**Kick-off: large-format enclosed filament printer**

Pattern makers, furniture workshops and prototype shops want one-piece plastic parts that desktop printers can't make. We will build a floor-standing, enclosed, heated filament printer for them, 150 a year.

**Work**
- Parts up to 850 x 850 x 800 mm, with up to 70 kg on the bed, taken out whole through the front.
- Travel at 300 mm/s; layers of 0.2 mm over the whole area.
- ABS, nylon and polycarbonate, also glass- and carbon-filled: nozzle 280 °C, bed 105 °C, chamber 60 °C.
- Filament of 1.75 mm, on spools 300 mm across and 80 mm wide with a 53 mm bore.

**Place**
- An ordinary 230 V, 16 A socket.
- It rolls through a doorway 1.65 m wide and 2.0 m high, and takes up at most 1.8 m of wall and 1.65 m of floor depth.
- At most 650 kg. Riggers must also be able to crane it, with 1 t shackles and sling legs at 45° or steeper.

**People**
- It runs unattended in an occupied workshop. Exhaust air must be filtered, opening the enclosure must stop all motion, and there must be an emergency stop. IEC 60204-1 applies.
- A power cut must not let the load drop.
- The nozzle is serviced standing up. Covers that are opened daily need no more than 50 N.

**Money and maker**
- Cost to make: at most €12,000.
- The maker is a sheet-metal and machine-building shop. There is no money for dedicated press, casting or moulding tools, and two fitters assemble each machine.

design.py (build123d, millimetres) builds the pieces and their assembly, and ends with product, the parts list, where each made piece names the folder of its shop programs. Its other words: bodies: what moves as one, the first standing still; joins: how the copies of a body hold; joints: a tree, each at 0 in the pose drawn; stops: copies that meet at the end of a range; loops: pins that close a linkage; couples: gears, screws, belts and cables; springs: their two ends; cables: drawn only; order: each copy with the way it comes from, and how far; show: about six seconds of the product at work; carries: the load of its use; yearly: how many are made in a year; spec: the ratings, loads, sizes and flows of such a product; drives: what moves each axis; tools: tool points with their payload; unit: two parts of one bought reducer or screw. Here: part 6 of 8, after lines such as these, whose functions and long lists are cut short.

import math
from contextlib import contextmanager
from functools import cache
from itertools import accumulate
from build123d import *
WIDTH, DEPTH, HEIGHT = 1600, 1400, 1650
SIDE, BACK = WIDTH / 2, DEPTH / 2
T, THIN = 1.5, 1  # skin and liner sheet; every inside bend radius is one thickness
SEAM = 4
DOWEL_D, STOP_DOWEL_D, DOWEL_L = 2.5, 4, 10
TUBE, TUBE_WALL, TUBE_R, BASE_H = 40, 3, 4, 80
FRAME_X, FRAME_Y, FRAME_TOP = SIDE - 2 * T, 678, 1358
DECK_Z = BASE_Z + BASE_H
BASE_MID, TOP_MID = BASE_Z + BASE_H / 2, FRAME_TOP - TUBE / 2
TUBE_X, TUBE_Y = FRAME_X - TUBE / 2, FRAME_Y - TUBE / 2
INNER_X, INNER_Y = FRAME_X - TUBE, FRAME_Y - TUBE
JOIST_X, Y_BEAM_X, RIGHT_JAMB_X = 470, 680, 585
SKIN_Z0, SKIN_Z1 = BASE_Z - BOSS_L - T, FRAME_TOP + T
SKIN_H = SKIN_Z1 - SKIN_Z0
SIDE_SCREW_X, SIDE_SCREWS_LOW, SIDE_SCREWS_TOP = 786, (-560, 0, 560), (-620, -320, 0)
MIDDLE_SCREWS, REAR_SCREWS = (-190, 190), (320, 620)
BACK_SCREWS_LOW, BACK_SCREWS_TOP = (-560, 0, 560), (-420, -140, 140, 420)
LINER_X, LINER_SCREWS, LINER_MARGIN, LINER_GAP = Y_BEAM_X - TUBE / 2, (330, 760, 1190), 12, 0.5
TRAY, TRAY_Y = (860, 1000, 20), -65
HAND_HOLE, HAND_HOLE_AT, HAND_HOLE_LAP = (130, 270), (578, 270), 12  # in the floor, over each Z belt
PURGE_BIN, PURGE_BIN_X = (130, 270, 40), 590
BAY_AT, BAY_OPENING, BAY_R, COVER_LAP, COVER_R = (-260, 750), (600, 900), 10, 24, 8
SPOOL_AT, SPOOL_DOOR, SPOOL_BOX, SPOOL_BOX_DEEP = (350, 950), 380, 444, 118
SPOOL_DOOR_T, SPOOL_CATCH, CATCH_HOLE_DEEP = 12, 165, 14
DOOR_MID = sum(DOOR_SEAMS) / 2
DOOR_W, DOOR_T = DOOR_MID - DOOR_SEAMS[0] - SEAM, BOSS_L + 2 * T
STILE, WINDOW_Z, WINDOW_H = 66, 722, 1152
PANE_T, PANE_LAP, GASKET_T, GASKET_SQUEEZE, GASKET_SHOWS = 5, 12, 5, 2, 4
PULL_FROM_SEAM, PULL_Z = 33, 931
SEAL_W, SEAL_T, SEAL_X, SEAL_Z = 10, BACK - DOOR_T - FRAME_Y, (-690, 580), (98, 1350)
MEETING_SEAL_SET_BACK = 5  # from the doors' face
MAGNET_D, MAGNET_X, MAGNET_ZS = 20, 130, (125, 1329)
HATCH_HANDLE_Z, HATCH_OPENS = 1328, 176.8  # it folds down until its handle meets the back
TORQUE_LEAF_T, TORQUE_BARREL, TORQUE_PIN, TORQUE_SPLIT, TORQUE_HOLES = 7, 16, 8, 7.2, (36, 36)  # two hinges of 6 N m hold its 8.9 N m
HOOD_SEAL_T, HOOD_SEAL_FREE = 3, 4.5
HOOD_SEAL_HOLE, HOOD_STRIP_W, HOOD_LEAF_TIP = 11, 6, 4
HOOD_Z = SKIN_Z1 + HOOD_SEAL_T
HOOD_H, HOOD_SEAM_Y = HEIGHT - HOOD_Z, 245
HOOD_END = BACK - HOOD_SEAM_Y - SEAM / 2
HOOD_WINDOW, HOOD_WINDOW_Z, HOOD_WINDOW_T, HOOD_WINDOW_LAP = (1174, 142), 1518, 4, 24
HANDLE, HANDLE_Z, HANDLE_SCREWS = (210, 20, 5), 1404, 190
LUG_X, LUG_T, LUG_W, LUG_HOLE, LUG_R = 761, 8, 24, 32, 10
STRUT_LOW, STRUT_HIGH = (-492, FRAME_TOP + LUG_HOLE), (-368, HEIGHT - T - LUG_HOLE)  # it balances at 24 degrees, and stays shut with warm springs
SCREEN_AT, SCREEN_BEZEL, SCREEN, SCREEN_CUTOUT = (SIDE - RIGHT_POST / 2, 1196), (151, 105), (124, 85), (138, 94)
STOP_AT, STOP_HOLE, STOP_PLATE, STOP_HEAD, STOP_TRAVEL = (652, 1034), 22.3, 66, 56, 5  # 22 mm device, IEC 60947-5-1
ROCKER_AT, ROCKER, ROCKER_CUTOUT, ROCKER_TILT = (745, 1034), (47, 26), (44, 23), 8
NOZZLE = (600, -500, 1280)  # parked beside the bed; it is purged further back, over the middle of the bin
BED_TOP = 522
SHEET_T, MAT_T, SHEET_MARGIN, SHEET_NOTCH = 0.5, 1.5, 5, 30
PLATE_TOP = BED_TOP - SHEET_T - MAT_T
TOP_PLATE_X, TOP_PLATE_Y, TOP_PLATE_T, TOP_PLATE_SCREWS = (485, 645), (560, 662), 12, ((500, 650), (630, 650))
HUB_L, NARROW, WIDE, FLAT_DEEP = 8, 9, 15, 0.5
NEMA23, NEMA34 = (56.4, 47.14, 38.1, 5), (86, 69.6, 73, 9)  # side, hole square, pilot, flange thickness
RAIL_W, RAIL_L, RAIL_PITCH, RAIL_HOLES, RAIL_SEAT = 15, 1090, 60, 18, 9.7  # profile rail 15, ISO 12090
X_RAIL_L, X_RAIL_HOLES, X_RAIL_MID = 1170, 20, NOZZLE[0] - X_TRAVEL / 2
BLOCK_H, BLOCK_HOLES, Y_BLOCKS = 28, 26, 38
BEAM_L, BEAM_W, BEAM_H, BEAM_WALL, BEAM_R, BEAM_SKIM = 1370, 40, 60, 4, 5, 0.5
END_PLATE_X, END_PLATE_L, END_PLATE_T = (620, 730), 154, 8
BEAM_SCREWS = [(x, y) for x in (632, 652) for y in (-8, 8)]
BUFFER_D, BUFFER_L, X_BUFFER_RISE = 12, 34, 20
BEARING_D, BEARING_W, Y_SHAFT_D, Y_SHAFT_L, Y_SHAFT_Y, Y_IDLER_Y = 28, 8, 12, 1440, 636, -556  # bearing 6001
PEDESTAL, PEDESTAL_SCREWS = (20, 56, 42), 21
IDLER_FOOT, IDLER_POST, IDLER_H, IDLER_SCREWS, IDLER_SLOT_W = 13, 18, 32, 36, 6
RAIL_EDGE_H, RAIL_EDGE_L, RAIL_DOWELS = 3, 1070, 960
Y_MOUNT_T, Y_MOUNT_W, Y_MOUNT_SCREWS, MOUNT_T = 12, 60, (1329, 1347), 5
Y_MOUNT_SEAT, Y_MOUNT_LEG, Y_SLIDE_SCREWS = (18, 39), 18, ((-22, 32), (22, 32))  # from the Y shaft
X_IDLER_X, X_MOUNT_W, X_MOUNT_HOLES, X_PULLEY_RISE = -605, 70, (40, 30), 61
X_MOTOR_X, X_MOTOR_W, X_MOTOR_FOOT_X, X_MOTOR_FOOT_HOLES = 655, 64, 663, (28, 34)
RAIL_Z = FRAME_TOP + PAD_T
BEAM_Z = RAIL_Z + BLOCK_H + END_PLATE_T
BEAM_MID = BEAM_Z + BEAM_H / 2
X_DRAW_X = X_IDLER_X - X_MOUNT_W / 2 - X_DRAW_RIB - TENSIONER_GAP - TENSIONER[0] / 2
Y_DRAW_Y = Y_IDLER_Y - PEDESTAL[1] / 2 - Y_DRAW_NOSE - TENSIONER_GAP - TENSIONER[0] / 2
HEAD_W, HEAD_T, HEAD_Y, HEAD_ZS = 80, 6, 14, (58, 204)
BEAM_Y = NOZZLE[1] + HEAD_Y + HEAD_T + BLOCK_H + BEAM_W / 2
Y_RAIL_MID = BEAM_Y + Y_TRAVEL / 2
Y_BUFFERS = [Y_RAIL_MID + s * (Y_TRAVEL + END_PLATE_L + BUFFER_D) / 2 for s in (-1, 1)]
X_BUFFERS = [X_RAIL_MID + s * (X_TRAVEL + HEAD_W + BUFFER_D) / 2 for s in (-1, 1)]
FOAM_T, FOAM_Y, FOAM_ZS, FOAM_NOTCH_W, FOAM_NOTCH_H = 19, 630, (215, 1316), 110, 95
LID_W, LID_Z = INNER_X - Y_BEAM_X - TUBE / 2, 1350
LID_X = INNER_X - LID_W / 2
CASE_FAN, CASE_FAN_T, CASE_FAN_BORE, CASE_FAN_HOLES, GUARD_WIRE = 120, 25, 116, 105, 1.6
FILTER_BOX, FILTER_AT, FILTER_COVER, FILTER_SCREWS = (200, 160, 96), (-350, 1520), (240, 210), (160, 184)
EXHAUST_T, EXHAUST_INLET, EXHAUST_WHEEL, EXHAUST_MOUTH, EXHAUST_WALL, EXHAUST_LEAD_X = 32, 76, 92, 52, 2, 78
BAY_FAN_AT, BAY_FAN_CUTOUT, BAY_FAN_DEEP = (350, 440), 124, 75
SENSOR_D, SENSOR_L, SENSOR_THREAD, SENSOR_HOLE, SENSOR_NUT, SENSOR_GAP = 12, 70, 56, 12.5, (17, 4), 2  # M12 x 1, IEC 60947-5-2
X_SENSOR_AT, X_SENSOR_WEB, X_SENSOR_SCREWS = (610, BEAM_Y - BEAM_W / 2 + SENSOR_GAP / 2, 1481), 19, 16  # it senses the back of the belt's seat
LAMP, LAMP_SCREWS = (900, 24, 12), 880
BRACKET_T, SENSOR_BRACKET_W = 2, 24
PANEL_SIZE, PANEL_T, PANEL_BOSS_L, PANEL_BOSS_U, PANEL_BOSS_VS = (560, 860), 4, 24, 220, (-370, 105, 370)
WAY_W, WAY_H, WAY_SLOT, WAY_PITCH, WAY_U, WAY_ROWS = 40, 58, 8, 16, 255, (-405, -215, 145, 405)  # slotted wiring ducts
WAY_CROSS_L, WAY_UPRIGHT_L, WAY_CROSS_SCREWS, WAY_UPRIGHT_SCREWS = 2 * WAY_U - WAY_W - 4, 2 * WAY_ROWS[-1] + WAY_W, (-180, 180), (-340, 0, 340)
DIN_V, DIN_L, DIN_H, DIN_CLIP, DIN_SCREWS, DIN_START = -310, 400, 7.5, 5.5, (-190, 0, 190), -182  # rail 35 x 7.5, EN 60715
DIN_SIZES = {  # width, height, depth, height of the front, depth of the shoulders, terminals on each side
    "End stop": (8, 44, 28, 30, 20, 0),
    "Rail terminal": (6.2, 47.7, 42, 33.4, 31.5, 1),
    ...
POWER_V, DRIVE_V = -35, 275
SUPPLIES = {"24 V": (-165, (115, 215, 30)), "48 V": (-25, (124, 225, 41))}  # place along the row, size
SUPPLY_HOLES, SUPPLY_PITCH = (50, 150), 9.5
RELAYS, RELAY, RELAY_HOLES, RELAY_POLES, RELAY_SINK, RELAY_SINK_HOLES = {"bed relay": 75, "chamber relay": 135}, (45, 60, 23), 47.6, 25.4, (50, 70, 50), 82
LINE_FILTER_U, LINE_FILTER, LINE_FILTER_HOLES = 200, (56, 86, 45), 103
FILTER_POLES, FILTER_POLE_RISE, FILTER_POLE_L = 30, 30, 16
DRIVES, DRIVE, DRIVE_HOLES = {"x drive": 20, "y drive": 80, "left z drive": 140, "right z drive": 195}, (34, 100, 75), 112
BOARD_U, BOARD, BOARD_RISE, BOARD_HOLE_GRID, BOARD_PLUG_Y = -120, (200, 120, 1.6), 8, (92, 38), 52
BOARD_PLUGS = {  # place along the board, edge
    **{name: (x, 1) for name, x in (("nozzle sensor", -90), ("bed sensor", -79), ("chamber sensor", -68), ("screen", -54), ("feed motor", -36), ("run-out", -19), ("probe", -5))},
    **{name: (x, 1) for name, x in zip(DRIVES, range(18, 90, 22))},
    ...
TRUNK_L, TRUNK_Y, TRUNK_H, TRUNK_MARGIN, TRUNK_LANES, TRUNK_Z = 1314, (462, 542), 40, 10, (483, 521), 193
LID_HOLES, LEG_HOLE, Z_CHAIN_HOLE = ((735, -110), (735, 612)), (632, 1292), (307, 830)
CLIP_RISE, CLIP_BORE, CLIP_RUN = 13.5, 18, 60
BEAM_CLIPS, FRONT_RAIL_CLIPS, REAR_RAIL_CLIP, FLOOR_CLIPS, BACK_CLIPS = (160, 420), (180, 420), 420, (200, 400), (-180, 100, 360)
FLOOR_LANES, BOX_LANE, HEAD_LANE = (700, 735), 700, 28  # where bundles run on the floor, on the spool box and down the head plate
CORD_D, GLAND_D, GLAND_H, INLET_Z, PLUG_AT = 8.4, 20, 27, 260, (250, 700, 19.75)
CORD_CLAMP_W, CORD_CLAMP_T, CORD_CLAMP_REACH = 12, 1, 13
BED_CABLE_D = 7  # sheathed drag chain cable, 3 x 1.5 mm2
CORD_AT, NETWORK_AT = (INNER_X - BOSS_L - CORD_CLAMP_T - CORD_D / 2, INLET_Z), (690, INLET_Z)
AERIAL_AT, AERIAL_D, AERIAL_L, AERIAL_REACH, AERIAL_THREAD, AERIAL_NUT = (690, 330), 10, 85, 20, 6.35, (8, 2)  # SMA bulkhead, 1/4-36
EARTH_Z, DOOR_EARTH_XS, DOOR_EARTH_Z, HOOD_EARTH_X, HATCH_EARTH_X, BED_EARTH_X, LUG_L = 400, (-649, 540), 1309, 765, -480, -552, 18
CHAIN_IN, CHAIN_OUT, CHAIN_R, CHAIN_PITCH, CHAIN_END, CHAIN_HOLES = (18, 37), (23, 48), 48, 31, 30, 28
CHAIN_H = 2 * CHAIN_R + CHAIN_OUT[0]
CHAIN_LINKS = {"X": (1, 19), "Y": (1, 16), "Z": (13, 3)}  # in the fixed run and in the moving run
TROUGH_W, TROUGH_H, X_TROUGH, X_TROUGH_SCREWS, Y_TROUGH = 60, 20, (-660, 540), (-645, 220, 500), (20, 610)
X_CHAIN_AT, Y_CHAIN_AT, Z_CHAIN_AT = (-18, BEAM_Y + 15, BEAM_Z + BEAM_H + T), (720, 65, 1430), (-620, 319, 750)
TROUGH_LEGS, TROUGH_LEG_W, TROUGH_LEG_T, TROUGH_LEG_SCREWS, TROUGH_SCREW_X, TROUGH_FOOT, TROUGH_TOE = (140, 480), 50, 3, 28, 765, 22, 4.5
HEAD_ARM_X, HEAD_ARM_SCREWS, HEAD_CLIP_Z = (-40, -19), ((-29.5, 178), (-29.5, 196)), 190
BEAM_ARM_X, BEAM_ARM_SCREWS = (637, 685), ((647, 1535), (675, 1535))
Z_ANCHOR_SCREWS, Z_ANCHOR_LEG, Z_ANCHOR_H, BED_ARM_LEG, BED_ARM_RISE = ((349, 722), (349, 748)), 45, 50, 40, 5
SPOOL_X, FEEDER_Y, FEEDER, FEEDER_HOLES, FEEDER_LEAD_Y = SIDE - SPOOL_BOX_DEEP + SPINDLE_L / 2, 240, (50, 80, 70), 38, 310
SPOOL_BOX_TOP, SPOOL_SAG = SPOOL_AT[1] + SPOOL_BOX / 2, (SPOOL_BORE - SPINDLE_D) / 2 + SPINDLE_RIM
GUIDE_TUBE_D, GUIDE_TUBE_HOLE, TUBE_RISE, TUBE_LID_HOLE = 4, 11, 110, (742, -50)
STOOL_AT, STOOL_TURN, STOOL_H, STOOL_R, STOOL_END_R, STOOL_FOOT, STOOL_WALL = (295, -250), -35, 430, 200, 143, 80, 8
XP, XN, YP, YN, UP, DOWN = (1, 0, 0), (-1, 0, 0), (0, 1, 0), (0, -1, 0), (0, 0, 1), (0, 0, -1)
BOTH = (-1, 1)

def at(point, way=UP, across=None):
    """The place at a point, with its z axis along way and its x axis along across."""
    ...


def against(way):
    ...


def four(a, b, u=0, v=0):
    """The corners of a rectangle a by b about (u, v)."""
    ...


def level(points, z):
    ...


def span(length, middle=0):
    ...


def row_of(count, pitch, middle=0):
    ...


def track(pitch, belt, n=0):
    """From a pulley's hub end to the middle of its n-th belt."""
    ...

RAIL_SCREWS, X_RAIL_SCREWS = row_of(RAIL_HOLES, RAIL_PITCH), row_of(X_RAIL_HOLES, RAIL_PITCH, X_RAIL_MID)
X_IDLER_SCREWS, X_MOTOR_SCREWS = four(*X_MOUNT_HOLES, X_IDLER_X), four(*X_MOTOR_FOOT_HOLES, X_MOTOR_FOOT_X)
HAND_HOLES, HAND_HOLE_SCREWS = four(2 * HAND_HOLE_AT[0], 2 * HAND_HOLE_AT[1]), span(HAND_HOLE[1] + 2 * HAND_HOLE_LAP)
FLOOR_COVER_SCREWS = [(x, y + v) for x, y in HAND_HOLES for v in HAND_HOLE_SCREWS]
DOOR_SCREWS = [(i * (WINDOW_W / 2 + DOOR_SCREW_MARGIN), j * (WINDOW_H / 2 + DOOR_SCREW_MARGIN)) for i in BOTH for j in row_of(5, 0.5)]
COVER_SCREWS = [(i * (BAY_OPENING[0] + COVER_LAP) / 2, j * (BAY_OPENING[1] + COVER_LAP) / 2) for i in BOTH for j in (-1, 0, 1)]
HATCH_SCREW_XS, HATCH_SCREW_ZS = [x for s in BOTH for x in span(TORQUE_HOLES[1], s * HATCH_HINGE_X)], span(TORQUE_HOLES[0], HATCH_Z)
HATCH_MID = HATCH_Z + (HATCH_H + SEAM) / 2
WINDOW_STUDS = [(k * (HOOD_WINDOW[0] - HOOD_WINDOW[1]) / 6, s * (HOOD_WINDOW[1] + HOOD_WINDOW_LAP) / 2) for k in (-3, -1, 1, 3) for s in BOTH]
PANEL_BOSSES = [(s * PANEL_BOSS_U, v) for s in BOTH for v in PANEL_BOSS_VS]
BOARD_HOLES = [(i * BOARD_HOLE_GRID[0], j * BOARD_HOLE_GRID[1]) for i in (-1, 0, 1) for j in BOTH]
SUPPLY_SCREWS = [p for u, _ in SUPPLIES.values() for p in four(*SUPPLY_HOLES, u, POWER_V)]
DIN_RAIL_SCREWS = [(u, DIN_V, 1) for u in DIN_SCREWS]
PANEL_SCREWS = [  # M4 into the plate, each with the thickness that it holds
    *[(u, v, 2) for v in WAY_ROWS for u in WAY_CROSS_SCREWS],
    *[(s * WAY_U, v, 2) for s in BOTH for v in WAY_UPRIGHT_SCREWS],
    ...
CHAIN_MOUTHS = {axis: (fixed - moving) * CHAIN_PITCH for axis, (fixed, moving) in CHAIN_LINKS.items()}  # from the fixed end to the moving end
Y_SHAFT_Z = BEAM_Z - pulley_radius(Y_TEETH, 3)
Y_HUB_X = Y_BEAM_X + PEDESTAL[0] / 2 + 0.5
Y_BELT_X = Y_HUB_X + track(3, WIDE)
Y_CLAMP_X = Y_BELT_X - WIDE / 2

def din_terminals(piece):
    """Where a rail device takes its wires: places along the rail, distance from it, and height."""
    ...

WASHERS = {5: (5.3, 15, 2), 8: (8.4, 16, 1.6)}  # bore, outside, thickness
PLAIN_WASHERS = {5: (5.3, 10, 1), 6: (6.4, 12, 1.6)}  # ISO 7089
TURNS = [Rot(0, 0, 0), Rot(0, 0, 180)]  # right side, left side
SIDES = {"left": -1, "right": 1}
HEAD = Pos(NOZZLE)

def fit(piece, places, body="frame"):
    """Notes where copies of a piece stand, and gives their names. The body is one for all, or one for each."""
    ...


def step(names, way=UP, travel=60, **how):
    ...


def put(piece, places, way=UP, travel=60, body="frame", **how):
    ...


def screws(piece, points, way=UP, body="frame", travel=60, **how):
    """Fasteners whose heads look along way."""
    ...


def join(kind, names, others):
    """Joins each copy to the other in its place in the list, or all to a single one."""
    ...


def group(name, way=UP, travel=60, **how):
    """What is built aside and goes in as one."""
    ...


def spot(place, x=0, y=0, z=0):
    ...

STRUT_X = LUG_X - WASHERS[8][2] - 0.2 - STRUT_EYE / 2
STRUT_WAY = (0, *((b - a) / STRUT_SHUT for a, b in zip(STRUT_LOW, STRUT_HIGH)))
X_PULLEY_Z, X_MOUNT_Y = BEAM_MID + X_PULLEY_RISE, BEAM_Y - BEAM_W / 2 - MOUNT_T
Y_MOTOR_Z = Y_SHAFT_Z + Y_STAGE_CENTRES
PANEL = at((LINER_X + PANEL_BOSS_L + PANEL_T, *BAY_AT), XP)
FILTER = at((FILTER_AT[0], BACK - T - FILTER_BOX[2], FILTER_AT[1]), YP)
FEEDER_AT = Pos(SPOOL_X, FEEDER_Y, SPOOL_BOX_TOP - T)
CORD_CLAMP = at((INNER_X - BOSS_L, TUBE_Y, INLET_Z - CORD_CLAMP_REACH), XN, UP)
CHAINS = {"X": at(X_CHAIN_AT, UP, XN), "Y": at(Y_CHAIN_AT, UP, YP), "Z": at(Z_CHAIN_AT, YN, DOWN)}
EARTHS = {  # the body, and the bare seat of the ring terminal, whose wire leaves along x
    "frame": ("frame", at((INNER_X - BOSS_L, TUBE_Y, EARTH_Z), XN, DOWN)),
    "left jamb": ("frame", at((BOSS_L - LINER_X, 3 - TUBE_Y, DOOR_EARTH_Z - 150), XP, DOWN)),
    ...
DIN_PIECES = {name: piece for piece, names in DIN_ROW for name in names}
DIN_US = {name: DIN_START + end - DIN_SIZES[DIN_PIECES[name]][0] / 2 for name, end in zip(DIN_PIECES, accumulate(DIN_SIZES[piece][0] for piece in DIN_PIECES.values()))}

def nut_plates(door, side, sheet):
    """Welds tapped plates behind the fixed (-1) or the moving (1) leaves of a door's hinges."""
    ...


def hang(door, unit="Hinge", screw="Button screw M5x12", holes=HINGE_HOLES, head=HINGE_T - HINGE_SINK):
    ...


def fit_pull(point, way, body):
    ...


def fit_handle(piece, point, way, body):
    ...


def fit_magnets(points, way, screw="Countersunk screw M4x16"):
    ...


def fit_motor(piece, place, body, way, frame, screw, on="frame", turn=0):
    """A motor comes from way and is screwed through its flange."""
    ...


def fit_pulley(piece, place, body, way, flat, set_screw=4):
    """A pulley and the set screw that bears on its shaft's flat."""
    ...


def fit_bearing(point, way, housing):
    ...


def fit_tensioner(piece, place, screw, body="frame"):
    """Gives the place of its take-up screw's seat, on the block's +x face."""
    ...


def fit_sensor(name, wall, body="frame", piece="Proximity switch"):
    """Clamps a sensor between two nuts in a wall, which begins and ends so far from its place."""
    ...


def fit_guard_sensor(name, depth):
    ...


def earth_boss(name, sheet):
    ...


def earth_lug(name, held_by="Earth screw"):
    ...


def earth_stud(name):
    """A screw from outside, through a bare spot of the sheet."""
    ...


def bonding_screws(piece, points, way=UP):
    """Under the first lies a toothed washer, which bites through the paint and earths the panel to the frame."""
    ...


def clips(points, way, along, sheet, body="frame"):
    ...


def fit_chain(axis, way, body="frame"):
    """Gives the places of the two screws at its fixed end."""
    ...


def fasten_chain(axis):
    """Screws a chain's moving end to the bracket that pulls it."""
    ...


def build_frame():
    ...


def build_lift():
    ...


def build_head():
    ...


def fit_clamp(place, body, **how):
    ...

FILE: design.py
def build_gantry():
    front = BEAM_Y - BEAM_W / 2
    put("Rail", [at((s * Y_BEAM_X, Y_RAIL_MID, RAIL_Z), UP, YP) for s in BOTH])
    screws("Cap screw M4x16", [(s * Y_BEAM_X, Y_RAIL_MID + y, RAIL_Z + RAIL_SEAT) for s in BOTH for y in RAIL_SCREWS])
    for e in (1, -1):
        put("Carriage", [at((s * Y_BEAM_X, BEAM_Y + e * Y_BLOCKS, RAIL_Z), UP, (0, e, 0)) for s in BOTH], YN, 300, "gantry")  # nipples outward
    screws("End buffer", [(s * Y_BEAM_X, y, RAIL_Z) for s in BOTH for y in Y_BUFFERS])
    with group("beam"):
        beam = put("Beam", [Pos(0, BEAM_Y, BEAM_MID)], body="gantry")
        dowels = [(x, front + DOWEL_L - RAIL_EDGE_H, BEAM_MID - (RAIL_W + DOWEL_D) / 2) for x in span(RAIL_DOWELS, X_RAIL_MID)]
        join("press", screws("Dowel", dowels, YN, "gantry"), beam)
        under = BEAM_Z - END_PLATE_T
        for piece, turn in zip(("End plate", "Floating end plate"), TURNS):
            put(piece, [Pos(0, BEAM_Y, under) * turn * Pos(Y_BEAM_X, 0)], DOWN, body="gantry")
        screws("Cap screw M5x16", [(x, BEAM_Y + y, under) for x, y in BEAM_SCREWS], DOWN, "gantry")
        for piece, z in (("Plain washer M6", under), ("Beam disc springs", under - PLAIN_WASHERS[6][2]), ("Shoulder screw 6x12", BEAM_Z)):
            screws(piece, [(-x, BEAM_Y + y, z) for x, y in BEAM_SCREWS], DOWN, "gantry")
        put("X rail", [at((X_RAIL_MID, front, BEAM_MID), YN)], YN, body="gantry")
        screws("Cap screw M4x16", [(x, front - RAIL_SEAT, BEAM_MID) for x in X_RAIL_SCREWS], YN, "gantry")
        put("X carriage", [at((NOZZLE[0], front, BEAM_MID), YN)], XP, 150, "head")
        bracket, web = Pos(X_SENSOR_AT[0], BEAM_Y, BEAM_Z + BEAM_H), BEAM_Y + X_SENSOR_WEB - X_SENSOR_AT[1]
        put("Switch bracket", [bracket], body="gantry")
        screws("Button screw M4x8", [spot(bracket, 0, y, BRACKET_T) for y in span(X_SENSOR_SCREWS)], UP, "gantry")
        fit_sensor("x home", (web, web + BRACKET_T), "gantry")
    screws("Cap screw M4x12", [p for x, y in four(2 * Y_BEAM_X, 2 * Y_BLOCKS, 0, BEAM_Y) for p in level(four(BLOCK_HOLES, BLOCK_HOLES, x, y), BEAM_Z)], UP, "gantry")
    for piece, x, holes in (("X idler mount", X_IDLER_X, X_IDLER_SCREWS), ("X motor mount", X_MOTOR_X, X_MOTOR_SCREWS)):
        put(piece, [at((x, front, X_PULLEY_Z), YN)], YN, body="gantry")
        screws("Washer screw M5x12", [(u, X_MOUNT_Y, BEAM_MID + v) for u, v in holes], YN, "gantry")
    screws("End buffer", [(X_BUFFERS[0], front, BEAM_MID + X_BUFFER_RISE), (X_BUFFERS[1], X_MOUNT_Y, BEAM_MID)], YN, "gantry")
    fit_motor("Axis motor", at((X_MOTOR_X, front, X_PULLEY_Z), YN, UP), "x motor", YP, NEMA23, "Cap screw M5x10", "gantry")
    fit_pulley("Motor pulley", at((X_MOTOR_X, X_MOUNT_Y - 0.5, X_PULLEY_Z), YN, UP), "x motor", YN, 3.5)
    put("X idler", [at((X_IDLER_X, X_MOUNT_Y - 0.5, X_PULLEY_Z), YN)], YN, body="x idler")
    screws("Shoulder screw 8x25", [(X_IDLER_X, X_MOUNT_Y, X_PULLEY_Z)], YN, "gantry")
    screws("Nut M6", [(X_IDLER_X, front, X_PULLEY_Z)], YP, "gantry")
    put("X belt", [at((X_IDLER_X, X_MOUNT_Y - 0.5 - track(3, NARROW), X_PULLEY_Z), YN)], body="gantry", in_place="wound")
    draw = fit_tensioner("Draw block", at((X_DRAW_X, front, BEAM_MID), YN, XN), "Cap screw M4x25", "gantry")
    put("Cap screw M5x25", [draw], XN, 30, "gantry")
    build_head()
    face = Y_MOUNT_T / 2
    with group("y drive", UP, 100):
        fit_bearing((face, Y_SHAFT_Y, Y_SHAFT_Z), XP, put("Y motor mount", [Pos(0, Y_SHAFT_Y, Y_SHAFT_Z)]))
        put("Y motor plate", [at((face - MOUNT_T, Y_SHAFT_Y, Y_SHAFT_Z), XP)], XP)
        screws("Washer screw M5x12", [(face, Y_SHAFT_Y + y, Y_SHAFT_Z + z) for y, z in Y_SLIDE_SCREWS], XP)
        put("Y shaft", [Pos(0, Y_SHAFT_Y, Y_SHAFT_Z)], XP, 800, "y shaft")
        fit_pulley("Y wheel", at((face + 0.5, Y_SHAFT_Y, Y_SHAFT_Z), XP, UP), "y shaft", XP, Y_SHAFT_D / 2 - FLAT_DEEP)
        fit_motor("Axis motor", at((face - MOUNT_T, Y_SHAFT_Y, Y_MOTOR_Z), XP, UP), "y motor", XN, NEMA23, "Cap screw M5x10")
        fit_pulley("Motor pulley", at((face + 0.5, Y_SHAFT_Y, Y_MOTOR_Z), XP, UP), "y motor", XP, 3.5)
        put("Y motor belt", [at((face + 0.5 + track(3, NARROW), Y_SHAFT_Y, Y_SHAFT_Z), XP, UP)], in_place="wound")
        for side, s in SIDES.items():
            out = (s, 0, 0)
            with group(side + " bearing block", out, 80):
                housing = put("Bearing block", [Pos(s * Y_BEAM_X, Y_SHAFT_Y, RAIL_Z) * TURNS[s < 0]])
                fit_bearing((s * (Y_BEAM_X + PEDESTAL[0] / 2), Y_SHAFT_Y, Y_SHAFT_Z), out, housing)
            fit_pulley("Y pulley", at((s * Y_HUB_X, Y_SHAFT_Y, Y_SHAFT_Z), out, UP), "y shaft", out, Y_SHAFT_D / 2 - FLAT_DEEP)
    screws("Cap screw M5x30", [(0, INNER_Y - Y_MOUNT_LEG, z) for z in Y_MOUNT_SCREWS], YN)
    screws("Cap screw M5x50", level(four(2 * Y_BEAM_X, 2 * PEDESTAL_SCREWS, 0, Y_SHAFT_Y), RAIL_Z + PEDESTAL[2]))
    put("Idler block", [Pos(s * Y_BEAM_X, Y_IDLER_Y, RAIL_Z) for s in BOTH])
    screws("Washer screw M5x20", level(four(2 * Y_BEAM_X, IDLER_SCREWS, 0, Y_IDLER_Y), RAIL_Z + IDLER_FOOT))
    for side, s in SIDES.items():
        out = (s, 0, 0)
        put("Y idler", [at((s * Y_HUB_X, Y_IDLER_Y, Y_SHAFT_Z), out)], UP, body=side + " y idler")
        screws("Shoulder screw 8x30", [(s * (Y_BEAM_X + PEDESTAL[0] / 2), Y_IDLER_Y, Y_SHAFT_Z)], out)
        put("Y belt", [at((s * Y_BELT_X, Y_IDLER_Y, Y_SHAFT_Z), XP)], in_place="wound")
        fit_clamp(at((s * Y_CLAMP_X, BEAM_Y, BEAM_Z), UP, out), "gantry")
        draw = fit_tensioner("Draw block", at((s * Y_BEAM_X, Y_DRAW_Y, RAIL_Z), UP, YN), "Cap screw M4x20")
        put("Cap screw M5x25", [draw], YN, 30)


def build_chains():
    x, y, z = X_CHAIN_AT
    put("X chain tray", [Pos(0, y, z - T)], body="gantry", path=[[0, 10, 0], [0, 0, 150]])
    screws("Button screw M4x10", [(u, y - CHAIN_HOLES / 2, z) for u in X_TROUGH_SCREWS], UP, "gantry")
    clips([(u, y, z) for u in BEAM_CLIPS], UP, XP, "X chain tray-1", "gantry")
    holes = fit_chain("X", UP, "gantry")
    screws("Button screw M4x10", holes, UP, "gantry", 30)
    screws("Nut M4", [(*holes[0][:2], z - T)], DOWN, "gantry")
    put("Head chain bracket", [HEAD], UP, 40, "head")
    screws("Button screw M4x8", [spot(HEAD, u, HEAD_Y - BRACKET_T, v) for u, v in HEAD_ARM_SCREWS], YN, "head")
    fasten_chain("X")
    clips([spot(HEAD, HEAD_LANE, HEAD_Y, HEAD_CLIP_Z)], YN, UP, "Head plate-1", "head")
    screws("Lid grommet", level(LID_HOLES, LID_Z), DOWN)
    screws("Small grommet", [(*TUBE_LID_HOLE, LID_Z)], DOWN)
    x, y, z = Y_CHAIN_AT
    with group("y chain tray"):
        tray = put("Y chain tray", [Pos(x, 0, z - T)])
        join("weld", put("Tray leg", [Pos(x, v, FRAME_TOP) for v in TROUGH_LEGS], DOWN), tray)
        holes = fit_chain("Y", UP)
        screws("Button screw M4x10", holes, travel=30)
        screws("Nut M4", [(u, v, z - T) for u, v, _ in holes], DOWN)
    screws("Button screw M4x12", [(TROUGH_SCREW_X, v, FRAME_TOP + TROUGH_LEG_T) for leg in TROUGH_LEGS for v in span(TROUGH_LEG_SCREWS, leg)])
    put("Beam chain bracket", [Pos(0, 0, 0)], body="gantry")
    screws("Button screw M4x8", [(u, BEAM_Y - BEAM_W / 2 + BRACKET_T, v) for u, v in BEAM_ARM_SCREWS], YP, "gantry")
    fasten_chain("Y")
    put("Wall chain bracket", [Pos(Z_CHAIN_AT)], XP)
    screws("Button screw M5x10", [(THIN + BRACKET_T - LINER_X, *p) for p in Z_ANCHOR_SCREWS], XP)
    screws("Nut M5", [(-LINER_X, *p) for p in Z_ANCHOR_SCREWS], XN)
    holes = fit_chain("Z", UP)
    screws("Button screw M4x10", holes, YN, travel=30)
    screws("Nut M4", [(u, Z_CHAIN_AT[1] + BRACKET_T, w) for u, _, w in holes], YP, travel=15)
    fasten_chain("Z")


def build_electrics():
    for piece, sheet, x, way in (("Left insulation", "Left liner-1", -LINER_X - FOAM_T, XN), ("Right insulation", "Right liner-1", LINER_X, XP)):
        join("glue", put(piece, [Pos(x, 0)], way, 200), [sheet])
    join("glue", put("Back insulation", [Pos(0, FRAME_Y + THIN)], YP), ["Back liner-1"])
    for name in ("left door", "right door", "hatch"):
        fit_guard_sensor(name, TUBE + SENSOR_GAP)
    fit_guard_sensor("hood", HOOD_Z - SENSOR_GAP - FRAME_TOP + TUBE)
    screws("Lamp", [(0, -TUBE_Y, FRAME_TOP - TUBE)], DOWN)
    screws("Button screw M4x12", [(x, -TUBE_Y, FRAME_TOP - TUBE - 3) for x in span(LAMP_SCREWS)], DOWN)
    clips([(x, -INNER_Y, TOP_MID) for x in FRONT_RAIL_CLIPS], YP, XP, "Top front rail-1")
    clips([(REAR_RAIL_CLIP, INNER_Y, TOP_MID)], YN, XP, "Top rear rail-1")
    clips([(x, y, DECK_Z + T) for x in FLOOR_LANES for y in FLOOR_CLIPS], UP, YP, "Floor-1")
    put("Cord clamp", [CORD_CLAMP], XN, 20)
    screws("Button screw M5x10", [spot(CORD_CLAMP, z=2 * CORD_CLAMP_T)], XN, travel=20)
    ducts = {"Cross": [PANEL * Pos(0, v) for v in WAY_ROWS], "Upright": [PANEL * Pos(s * WAY_U, 0) * Rot(0, 0, 90) for s in BOTH]}
    with group("electrical plate", XP, 200):
        plate = put("Electrical plate", [PANEL])
        board = PANEL * Pos(BOARD_U, DRIVE_V, BOARD_RISE)
        join("press", screws("Standoff", [spot(board, u, v, -BOARD_RISE - PANEL_T) for u, v in BOARD_HOLES], XP), plate)
        put("DIN rail", [PANEL * Pos(0, DIN_V)], XP)
        screws("Button screw M4x8", [spot(PANEL, *p) for p in DIN_RAIL_SCREWS], XP)
        for name, piece in DIN_PIECES.items():
            place = [PANEL * Pos(DIN_US[name], DIN_V)]
            unit = fit(piece, place) + (fit(piece + " bar", place) if "terminal" in piece else [])
            step(unit, path=[[0, DIN_L / 2 - DIN_US[name] + DIN_SIZES[piece][0] / 2 + 1, 0], [120, 0, 0]])
        join("clamp", ["End stop-1", "End stop-2", "End stop-3"], ["DIN rail-1"])
        for kind, places in ducts.items():
            put(kind + " duct", places, XP)
        put("Relay sink", [PANEL * Pos(u, POWER_V) for u in RELAYS.values()], XP)
        poles = [PANEL * at((u, POWER_V + s * LINE_FILTER[1] / 2, FILTER_POLE_RISE), (0, s, 0), (-s, 0, 0)) for s in BOTH for u in span(FILTER_POLES, LINE_FILTER_U)]
        step(fit("Line filter", [PANEL * Pos(LINE_FILTER_U, POWER_V)]) + fit("Line filter terminal", poles), XP)
        earth_lug("line filter")
        for piece, names in (("Closed-loop drive", list(DRIVES)[:2]), ("Stepper drive", list(DRIVES)[2:])):
            put(piece, [PANEL * Pos(DRIVES[name], DRIVE_V) for name in names], XP)
        screws("Button screw M4x8", [spot(PANEL, *p) for p in PANEL_SCREWS], XP, travel=90)
        for name, (u, _) in SUPPLIES.items():
            put(name + " supply", [PANEL * Pos(u, POWER_V)], XP)
        screws("Button screw M4x8", [spot(PANEL, u, v, -PANEL_T) for u, v in SUPPLY_SCREWS], XN)
        put("Solid-state relay", [PANEL * Pos(u, POWER_V, RELAY_SINK[2]) for u in RELAYS.values()], XP)
        screws("Button screw M4x10", [spot(PANEL, u, v, RELAY_SINK[2] + 3) for u in RELAYS.values() for v in span(RELAY_HOLES, POWER_V)], XP)
        put("Control board", [board], XP)
        screws("Button screw M3x6", [spot(board, u, v, BOARD[2]) for u, v in BOARD_HOLES], XP)
    screws("Button screw M5x10", [spot(PANEL, *p) for p in PANEL_BOSSES], XP, travel=120)
    for kind, places in ducts.items():
        join("snap", put(kind + " duct lid", places, XP), [f"{kind} duct-{k + 1}" for k in range(len(places))])


def build_controls():
    screen, stop, rocker = (at((x, -BACK, z), YN) for x, z in (SCREEN_AT, STOP_AT, ROCKER_AT))
    housing = join("snap", fit("Screen housing", [screen]), ["Control post-1"])
    step(housing + join("glue", fit("Screen glass", [screen]), housing), YN)
    step(join("snap", fit("Rocker housing", [rocker]), ["Control post-1"]) + fit("Rocker", [rocker * Rot(0, ROCKER_TILT, 0)], "rocker"), YN)
    put("Stop plate", [stop], YN)
    step(fit("Stop body", [stop]) + fit("Stop head", [stop], "stop button"), YN)
    for piece in ("Stop nut", "Stop contacts"):
        put(piece, [stop], path=[[0, 13, 0], [0, 0, -60], [60, 0, 0], [0, 100, 0], [200, 0, 0]])

def build_panels():
    join("glue", put("Door seal", [at((sum(SEAL_X) / 2, -FRAME_Y, sum(SEAL_Z) / 2), YN)], YN), ["Top front rail-1"])
    fit_magnets([(s * MAGNET_X, -FRAME_Y, z) for s in BOTH for z in MAGNET_ZS], YN)
    fit_magnets([(s * MAGNET_X, FRAME_Y, MAGNET_ZS[1]) for s in BOTH], YP)
    join("rests", put("Debris tray", [Pos(0, TRAY_Y, DECK_Z + T)], YN, 1300), ["Floor-1"])
    for x, y in HAND_HOLES:
        put("Floor cover", [Pos(x, y, DECK_Z + T)], path=[[0, 0, 60], [-x / 2, 0, 0], [0, -DEPTH, 0]])
    screws("Button screw M5x10", level(FLOOR_COVER_SCREWS, DECK_Z + T + THIN))
    join("rests", put("Purge bin", [Pos(PURGE_BIN_X, -HAND_HOLE_AT[1], DECK_Z + T + THIN)], path=[[0, 0, 60], [-300, 0, 0], [0, -BACK, 0]]), ["Floor cover-3"])
    with group("back", YP):
        panel = put("Back panel", [Pos(0, BACK, SKIN_Z0)])
        join("weld", screws("Liner boss", [(x, BACK - T, HATCH_SCREW_ZS[0]) for x in HATCH_SCREW_XS], YN), panel)
        for piece, (x, z) in (("Cable gland", CORD_AT), ("Network socket", NETWORK_AT)):
            screws(piece, [(x, BACK, z)], YP)
            screws("Gland nut", [(x, BACK - T, z)], YN)
        put("Aerial", [at((AERIAL_AT[0], BACK, AERIAL_AT[1]), YP, UP)], YP)
        screws("Aerial nut", [(AERIAL_AT[0], BACK - T, AERIAL_AT[1])], YN)
    bonding_screws("Button screw M5x10", [(x, TUBE_Y, SKIN_Z0) for x in BACK_SCREWS_LOW], DOWN)
    screws("Button screw M5x12", [(x, TUBE_Y, SKIN_Z1) for x in BACK_SCREWS_TOP])
    screws("Button screw M6x8", [(x, FRAME_Y, HATCH_SCREW_ZS[0]) for x in HATCH_SCREW_XS], YN, travel=20)
    with group("hatch", YP):
        place = at((0, BACK, HATCH_MID), YN)
        skin = put("Hatch skin", [place], body="hatch")
        join("weld", screws("Hatch boss", [(x, BACK - T, HATCH_SCREW_ZS[1]) for x in HATCH_SCREW_XS], YN, "hatch"), skin)
        join("press", screws("Clinch nut", [(x, BACK - T, HATCH_HANDLE_Z) for x in span(HANDLE_SCREWS)], YN, "hatch"), skin)
        join("weld", put("Hatch frame", [place * Pos(0, 0, DOOR_T - T)], YN, body="hatch"), skin)
        earth_boss("hatch", ["Hatch frame-1"])
        earth_lug("hatch")
        screws("Button screw M6x8", [(x, BACK - DOOR_T, HATCH_SCREW_ZS[1]) for x in HATCH_SCREW_XS], YN, "hatch")
        fit_handle("Hatch handle", (0, BACK, HATCH_HANDLE_Z), YP, "hatch")
    hang("hatch", "Torque hinge", "Countersunk screw M6x16", TORQUE_HOLES, TORQUE_LEAF_T)
    clips([(x, TUBE_Y, SKIN_Z1) for x in BACK_CLIPS], UP, XP, "Back panel-1")
    put("Left panel", [Pos(-SIDE, 0, SKIN_Z0)], XN)
    with group("right side", XP, 150):
        panel = put("Right panel", [Pos(SIDE, 0, SKIN_Z0)])
        nut_plates("spool door", -1, panel)
        box = at((SIDE - T - SPOOL_BOX_DEEP, *SPOOL_AT), XP)
        tub = join("weld", put("Spool box", [box], XN), panel)
        join("press", screws("Clinch nut", [(SIDE - T, BAY_AT[0] + y, BAY_AT[1] + z) for y, z in COVER_SCREWS], XN), panel)
        earth_stud("right panel")
        put("Spool spindle", [box * Pos(0, 0, T)], XP, 130)
        screws("Cap screw M6x16", [spot(box)], XN)
        put("Catch post", [box * Pos(-SPOOL_CATCH, SPOOL_CATCH, T)], XP, 130)
        screws("Button screw M4x10", [spot(box, -SPOOL_CATCH, SPOOL_CATCH)], XN)
        fit_magnets([spot(box, -SPOOL_CATCH, SPOOL_CATCH, SPOOL_BOX_DEEP - SEAL_T)], XP, "Countersunk screw M4x10")
        put("Spool feeder", [FEEDER_AT], path=[[0, 0, -50], [130, 0, 0]])
        screws("Button screw M3x8", [spot(FEEDER_AT, 0, y, T) for y in span(FEEDER_HOLES)])
        screws("Small grommet", [(SPOOL_X, FEEDER_LEAD_Y, SPOOL_BOX_TOP)])
        clips([(BOX_LANE, y, SPOOL_BOX_TOP) for y in span(SPOOL_DOOR, SPOOL_AT[0])], UP, YP, tub[0])
        join("snap", screws("Bay fan", [(SIDE, *BAY_FAN_AT)], XP, travel=90), panel)
    bonding_screws("Button screw M5x10", [(s * SIDE_SCREW_X, y, SKIN_Z0) for s in BOTH for y in SIDE_SCREWS_LOW], DOWN)
    screws("Button screw M5x12", [(s * SIDE_SCREW_X, y, SKIN_Z1) for s in BOTH for y in SIDE_SCREWS_TOP])
    with group("cover", XP):
        put("Electrics cover", [at((SIDE, *BAY_AT), XP)])
        earth_stud("cover")
    screws("Button screw M5x10", [(SIDE + T, BAY_AT[0] + y, BAY_AT[1] + z) for y, z in COVER_SCREWS], XP)
    join("rests", put("Spool", [at((SPOOL_X, SPOOL_AT[0], SPOOL_AT[1] - SPOOL_SAG), XP)], path=[[0, 0, SPOOL_SAG], [130, 0, 0]]), ["Spool spindle-1"])  # it turns as it unwinds
    with group("spool door", XP):
        nut_plates("spool door", 1, put("Spool door", [at((SIDE, *SPOOL_AT), XN, YN)], body="spool door"))
        fit_pull((SIDE, SPOOL_AT[0] - SPOOL_DOOR / 2 + PULL_FROM_SEAM, SPOOL_AT[1]), XP, "spool door")
    hang("spool door")


def build_filter(wall):
    """The blower presses about 33 m3/h of chamber air out through the cassette, which is changed from behind. Room air follows through the gap round the hatch."""
    outside, holes = FILTER_BOX[2] + T, four(CASE_FAN_HOLES, CASE_FAN_HOLES)
    join("weld", put("Filter box", [FILTER], YN), wall)
    join("press", screws("Clinch nut", [spot(FILTER, *p, FILTER_BOX[2]) for p in four(*FILTER_SCREWS)], YN), wall)
    put("Filter blower", [FILTER * Pos(0, 0, T)], YP, 110)
    screws("Small grommet", [spot(FILTER, EXHAUST_LEAD_X)], YN)
    screws("Fan guard", [spot(FILTER)], YN)
    screws("Button screw M4x40", [spot(FILTER, *p, T + EXHAUST_T) for p in holes], YP, travel=110)
    screws("Nut M4", [spot(FILTER, *p, -GUARD_WIRE) for p in holes], YN)
    put("Filter cassette", [FILTER * Pos(0, 0, T)], YP, 110)
    put("Filter cover", [FILTER * Pos(0, 0, outside)], YP)
    screws("Button screw M5x10", [spot(FILTER, *p, outside + T) for p in four(*FILTER_SCREWS)], YP)


def line_hood(y, roof, wall, body="frame"):
    join("glue", put("Roof insulation", [Pos(0, y, HEIGHT - T - FOAM_T)], DOWN, 15, body), roof)
    for turn, way in zip(TURNS, (XN, XP)):
        join("glue", put("Hood side insulation", [Pos(0, y) * turn * Pos(SIDE - T, 0)], way, 10, body), wall)


def build_hood():
    roof_y = BACK - (HOOD_END + T) / 2
    join("glue", put("Hood side seal", [Pos(s * SIDE_SCREW_X, 0, HOOD_Z - HOOD_SEAL_FREE) for s in BOTH]), ["Hood middle-1"])
    join("glue", put("Hood edge seal", [Pos(s * (SIDE - 2 * T - HOOD_STRIP_W / 2), 0, SKIN_Z1) for s in BOTH]), ["Left panel-1", "Right panel-1"])
    screws("Hood spacer", [(s * SIDE_SCREW_X, y, FRAME_TOP) for s in BOTH for y in MIDDLE_SCREWS + REAR_SCREWS])
    join("glue", put("Hood front seal", [Pos(0, -BACK, FRAME_TOP)]), ["Top front rail-1"])
    join("glue", put("Hood rear seal", [Pos(0, BACK, SKIN_Z1)]), ["Back panel-1"])
    with group("hood rear", UP, 200):
        wall = put("Hood rear", [TURNS[1] * Pos(0, -BACK, HOOD_Z)])
        roof = join("weld", put("Rear roof", [at((0, roof_y, HEIGHT), DOWN)]), wall)
        build_filter(wall)
        line_hood(roof_y, roof, wall)
        join("glue", put("Hood back insulation", [Pos(0, BACK - T)], YN, 120), wall)
    bonding_screws("Button screw M5x20", [(s * SIDE_SCREW_X, y, HOOD_Z + T) for s in BOTH for y in REAR_SCREWS])
    with group("hood middle", UP, 200):
        wall = put("Hood middle", [Pos(0, 0, HOOD_Z)])
        nut_plates("hood", -1, wall)
        earth_boss("hood middle", wall)
        earth_lug("hood middle")
        line_hood(0, wall, wall)
        for turn, way in zip(TURNS, (YP, YN)):
            join("glue", put("Hood seam seal", [turn * Pos(0, HOOD_SEAM_Y - SEAM / 2, HOOD_Z)], way, 20), wall)
    screws("Button screw M5x20", [(s * SIDE_SCREW_X, y, HOOD_Z + T) for s in BOTH for y in MIDDLE_SCREWS])
    for side, s in SIDES.items():
        inward, lug = (-s, 0, 0), [(s * LUG_X, *STRUT_LOW)]
        screws("Washer M8", lug, inward, travel=20)
        rod = fit("Gas spring rod", [at((s * STRUT_X, *STRUT_LOW), STRUT_WAY)], side + " strut rod")
        step(rod + fit("Gas spring tube", [at((s * STRUT_X, *STRUT_HIGH), against(STRUT_WAY))], side + " strut tube"))
        screws("Shoulder screw 8x12", lug, inward, travel=26)
    with group("hood front", UP, 300):
        wall = put("Hood front", [Pos(0, -BACK, HOOD_Z)], body="hood")
        roof = join("weld", put("Front roof", [at((0, -roof_y, HEIGHT), DOWN)], body="hood"), wall)
        nut_plates("hood", 1, roof)
        join("weld", put("Strut lug", [at((s * (LUG_X + LUG_T / 2), *STRUT_HIGH), XP, YN) for s in BOTH], DOWN, body="hood"), roof)
        earth_boss("hood", roof)
        earth_lug("hood")
        line_hood(-roof_y, roof, wall, "hood")
        studs = lambda depth: [(x, depth - BACK, HOOD_WINDOW_Z + z) for x, z in WINDOW_STUDS]
        join("weld", screws("Weld stud", studs(T), YP, "hood"), wall)
        put("Hood window", [at((0, T - BACK, HOOD_WINDOW_Z), YP)], YP, body="hood")
        screws("Washer M5", studs(T + HOOD_WINDOW_T), YP, "hood")
        screws("Nut M5", studs(T + HOOD_WINDOW_T + WASHERS[5][2]), YP, "hood")
        fit_handle("Hood handle", (DOOR_MID, -BACK, HANDLE_Z), YN, "hood")
        for piece, depth in (("Washer M5", T), ("Nut M5", T + WASHERS[5][2])):
            screws(piece, [(x, depth - BACK, HANDLE_Z) for x in span(HANDLE_SCREWS, DOOR_MID)], YP, "hood")
    hang("hood")
    for s in BOTH:
        inward, lug, through_doorway = (-s, 0, 0), [(s * LUG_X, *STRUT_HIGH)], [[-s * LUG_X, 0, 0], [0, 0, -800], [0, -BACK, 0]]
        screws("Washer M8", lug, inward, "hood", path=[[0, 30, 0], *through_doorway])
        screws("Shoulder screw 8x12", lug, inward, "hood", path=through_doorway)


def build_doors():
    for side, s in SIDES.items():
        door, x = side + " door", DOOR_MID + s * (DOOR_W + SEAM) / 2
        leaf, window = (at((x, -BACK, z), YP, XN) for z in (SKIN_Z0 + SKIN_H / 2, WINDOW_Z))
        with group(door, YN):
            skin = put(side.title() + " door skin", [leaf], body=door)
            nut_plates(door, 1, skin)
            join("weld", put("Weld boss", [window * Pos(u, v, T) for u, v in DOOR_SCREWS], YP, body=door), skin)
            fit_pull((DOOR_MID + s * PULL_FROM_SEAM, -BACK, PULL_Z), YN, door)
            outer = join("glue", put("Pane gasket", [window * Pos(0, 0, T)], YP, body=door), skin)
            pane = join("glue", put("Pane", [window * Pos(0, 0, T + GASKET_T)], YP, body=door), outer)  # the gaskets are self-adhesive
            join("glue", put("Pane gasket", [window * Pos(0, 0, T + GASKET_T + PANE_T - GASKET_SQUEEZE)], YP, body=door), pane)
            with group(door + " frame", YP):
                earth_boss(door, put("Door frame", [leaf * Pos(0, 0, DOOR_T - T)], body=door))
            earth_lug(door)
            screws("Button screw M5x10", [spot(window, u, v, DOOR_T) for u, v in DOOR_SCREWS], YP, door)
            if s < 0:
                join("glue", put("Meeting seal", [Pos(DOOR_MID - SEAM / 2, MEETING_SEAL_SET_BACK - BACK, SKIN_Z0 + SKIN_H / 2)], XP, body=door), skin)
        hang(door)


build_frame()
build_lift()
build_gantry()
build_chains()
build_controls()
build_electrics()
build_panels()
build_hood()
join("magnet", put("Build sheet", [Pos(0, 0, PLATE_TOP + MAT_T)], body="bed", path=[[0, 0, 5], [0, -DEPTH, 0]]), ["Magnet mat-1"])
put("Printed stool", [Pos(*STOOL_AT, BED_TOP) * Rot(0, 0, STOOL_TURN)], YN, 700, "print")
build_doors()
put("Mains plug", [at(PLUG_AT, XP)], YP)


# ---------------------------------------------------------------- Cables

CABLES = []
LIVE, NEUTRAL, EARTH = (3.4, "brown plastic"), (3.4, "blue plastic"), (3.4, "#9cc02a plastic")  # diameter and finish; 1.5 mm2
PLUS, MINUS, CONTROL = (3, "red plastic"), (3, "black plastic"), (2, "#1c2c6c plastic")
MOTOR_CABLE, DATA_CABLE, SENSOR_CABLE, PAIR = (4.8, "black rubber"), (4.5, "grey plastic"), (3.5, "dark grey plastic"), (3.5, "black rubber")
COAX = (2.8, "black plastic")
BED_CABLE, HEATER_WIRE = (BED_CABLE_D, "black rubber"), (1.9, "red plastic")  # the latter 0.75 mm2 in PTFE
FRONT_TOP, REAR_TOP, FRONT_LOW, REAR_LOW = (-1, 1), (1, 1), (-1, -1), (1, -1)  # the corners at which cables leave the plate


def cable(kind, *path, bend=4):
    """Rounds the corners of a path with bend diameters, or with a corner's fourth number. A body's name holds for the corners after it."""
    body, corners, through = "frame", [], []
    for item in path:
        if isinstance(item, str):
            body = item
        elif not corners or (Vector(item[:3]) - corners[-1][1]).length > 1:
            corners.append((body, Vector(item[:3]), item[3] if item[3:] else bend * kind[0]))
    legs = [b[1] - a[1] for a, b in zip(corners, corners[1:])]
    for (body, point, radius), before, after in zip(corners, legs[:1] + legs, legs + legs[-1:]):
        reach = min(radius * math.tan(math.radians(before.get_angle(after)) / 2), before.length / 2, after.length / 2)
        for leg, s in ((before, -1), (after, 1)):
            mark = [round(v, 1) for v in point + leg.normalized() * s * reach]
            if not through or math.dist(mark, through[-1][1]) > 1:
                through.append([body, mark, [round(v, 3) for v in leg.normalized()]])
    CABLES.append({"d": kind[0], "finish": kind[1], "through": through})


def bundled(k, *path):
    """The k-th of the lines that run side by side along a path."""
    points = [Vector(p) for p in path]
    ways = [(b - a).normalized() for a, b in zip(points, points[1:])]
    offset, line = Plane((0, 0, 0), z_dir=ways[0]).from_local_coords(Vector(5.3 * math.ceil(k / 7), 0).rotate(Axis.Z, k * 360 / 7)), []
    for point, before, after in zip(points, ways[:1] + ways, ways + ways[-1:]):
        mitre = (before + after).normalized()
        line.append(tuple(point + offset - before * (offset.dot(mitre) / before.dot(mitre))))
        offset -= mitre * 2 * offset.dot(mitre)
    return line


def through_chain(axis, k, body):
    """The k-th lane of a drag chain, from its fixed end to 40 beyond its moving end."""
    across, r = (k % 6 - 2.5) * 5.5, CHAIN_R + (3.5 if k < 6 else -3.5)
    low, high, far = CHAIN_H / 2 - r, CHAIN_H / 2 + r, CHAIN_END + CHAIN_LINKS[axis][0] * CHAIN_PITCH + r
    on = lambda x, z: spot(CHAINS[axis], x, across, z)
    return [on(-10, low), (*on(far, low), r), (*on(far, high), r), body, on(CHAIN_MOUTHS[axis] - 40, high)]


def pole(name, side, k=0):
    """The k-th terminal on the upper (1) or lower (-1) side of a device: the start of its wire on the plate, and that side."""
    if name in DIN_PIECES:
        us, v, w = din_terminals(DIN_PIECES[name])
        start = (DIN_US[name] + us[k], DIN_V + side * v, w)
    elif name in SUPPLIES:
        start = (SUPPLIES[name][0] - row_of(9, SUPPLY_PITCH)[k], POWER_V + 4 - SUPPLIES[name][1][1] / 2, 19)
    elif name in RELAYS:
        start = (span(RELAY_POLES, RELAYS[name])[k], POWER_V + side * (RELAY[1] / 2 - 4), RELAY_SINK[2] + RELAY[2] - 1.5)
    elif name in DRIVES:
        start = (DRIVES[name] + 8 * k - 5, DRIVE_V + side * (DRIVE[1] / 2 - 3), 40)
    else:
        start = (span(FILTER_POLES, LINE_FILTER_U)[k], POWER_V + side * (LINE_FILTER[1] / 2 + FILTER_POLE_L - 3), FILTER_POLE_RISE)
    return [start], side


def plug(name, shift=0):
    """The same for a plug of the control board."""
    x, side = BOARD_PLUGS[name]
    return [(BOARD_U + x + shift, DRIVE_V + side * BOARD_PLUG_Y, w) for w in (BOARD_RISE + BOARD[2], 48)], side


def into_duct(terminal, lane=0):
    """From a terminal through the nearest slot of the cross duct that it faces."""
    start, side = terminal
    u, v, w = start[-1]
    row = side * min(side * r for r in WAY_ROWS if side * r > side * v)
    lean = (WAY_PITCH * round(u / WAY_PITCH) - u) / (row - side * WAY_W / 2 - v)
    return [*start, (u + lean * (row + lane - v), row + lane, min(w, 48))]


def wire(kind, start, end, *onward):
    """From a terminal through the ducts to another, or to a corner of the plate and onward."""
    lane, high = 5 * (len(CABLES) % 4) - 7.5, 10 + 4.5 * (len(CABLES) // 4 % 10)
    path = into_duct(start, lane)
    u, row, _ = path[-1]
    if onward:
        upright, last = end[0] * WAY_U + lane, WAY_ROWS[0] + lane
        path += [(upright, row, high)] + ([(upright, WAY_UPRIGHT_L / 2 + 15, high)] if end[1] > 0 else [(upright, last, high), (end[0] * (WAY_U + WAY_W), last, high)])
    else:
        back = into_duct(end, lane)[::-1]
        upright = math.copysign(WAY_U, u + back[0][0]) + lane
        path += [(upright, v, high) for v in (row, back[0][1]) if row != back[0][1]] + back
    cable(kind, *[spot(PANEL, *p) for p in path], *onward)


def lead_in(place, z, reach=25):
    """The last two corners of a cable that comes down a place's axis to this height."""
    return spot(place, z=z + reach), spot(place, z=z)


def into_lug(name):
    return [spot(EARTHS[name][1], x, 0, 2.5) for x in (LUG_L + 25, LUG_L)]


def up_front_lid(k):
    return bundled(k, (*LID_HOLES[0], LID_Z - 50), (*LID_HOLES[0], FRAME_TOP + 4), (768, LID_HOLES[0][1] + 30, Y_CHAIN_AT[2]))


def to_beam(k):
    x, y, z = Y_CHAIN_AT
    return [*up_front_lid(k), *bundled(k, (x, 0, z + 14), (x, Y_TROUGH[0], z + 14))[:1], *through_chain("Y", k, "gantry")]


def along_beam(k):
    """From the Y chain over the X motor, and down into the X chain's tray."""
    (x, y, z), high = X_CHAIN_AT, Y_CHAIN_AT[2] + CHAIN_H - CHAIN_OUT[0] / 2
    return bundled(k, (X_MOTOR_X - X_MOTOR_W, y - 8, high), (BEAM_CLIPS[1] + CLIP_RUN, y, z + CLIP_RISE), (x + 100, y, z + CLIP_RISE))


def over_x_motor(k):
    return [*to_beam(k), along_beam(k)[0]]


def to_head(k):
    return [*to_beam(k), *along_beam(k), *through_chain("X", k, "head")]


def down_head(k, *onward):
    return [*to_head(k), *[spot(HEAD, *p) for p in [*bundled(k, (HEAD_LANE, 70, 290), (HEAD_LANE, HEAD_Y - CLIP_RISE, 265), (HEAD_LANE, HEAD_Y - CLIP_RISE, 150)), *onward]]]


def to_left_bay(lane, k):
    """Over the floor and through the trunk: power in lane 0, signals in lane 1."""
    x, y, z = FLOOR_LANES[lane], TRUNK_LANES[lane], DECK_Z + T + CLIP_RISE
    return bundled(k, (x, 90, BAY_AT[1] + WAY_ROWS[0]), (x, 140, z), (x, 420, z), (x, y, TRUNK_Z), (-x, y, TRUNK_Z))


def to_bed(lane, k, chain_lane, inlet):
    """Through the Z chain and into the junction box."""
    y, z = Z_CHAIN_HOLE
    wall = bundled(lane, (-715, y, 260), (-715, y, z), (Z_CHAIN_AT[0], y, z))
    *chain, mouth = through_chain("Z", chain_lane, "bed")
    return [*to_left_bay(lane, k), *wall, *chain, (*mouth[:2], spot(inlet)[2])]


def to_rear(k):
    z = SPOOL_BOX_TOP + CLIP_RISE
    return bundled(k, (BOX_LANE, 30, z + 35), (BOX_LANE, 110, z), (BOX_LANE, 590, z))


def to_rear_rail(k):
    (x, y), z, behind = LID_HOLES[1], SKIN_Z1 + CLIP_RISE, FRAME_Y - 6
    along_back = [(u, behind, z + 6 + 6 * k) for u in (x, TOP_PLATE_X[0] - 10)]
    return [*to_rear(k), *bundled(k, (x, y, 1270), (x, y, z + 12)), *along_back, *bundled(k, (400, TUBE_Y, z), (70, TUBE_Y, z)), *[(u, behind, z + 6 * k) for u in (20, -20)]]


def into_chamber(s, k):
    """From the right bay through the liner's front (-1) or rear (1) leg."""
    x, z = LEG_HOLE
    return bundled(k, (LID_X, s * 600, z - 50), (680, s * 660, z - 30), (x, s * 668, z), (x, s * 615, z), (560, s * (INNER_Y - CLIP_RISE), z + 25))
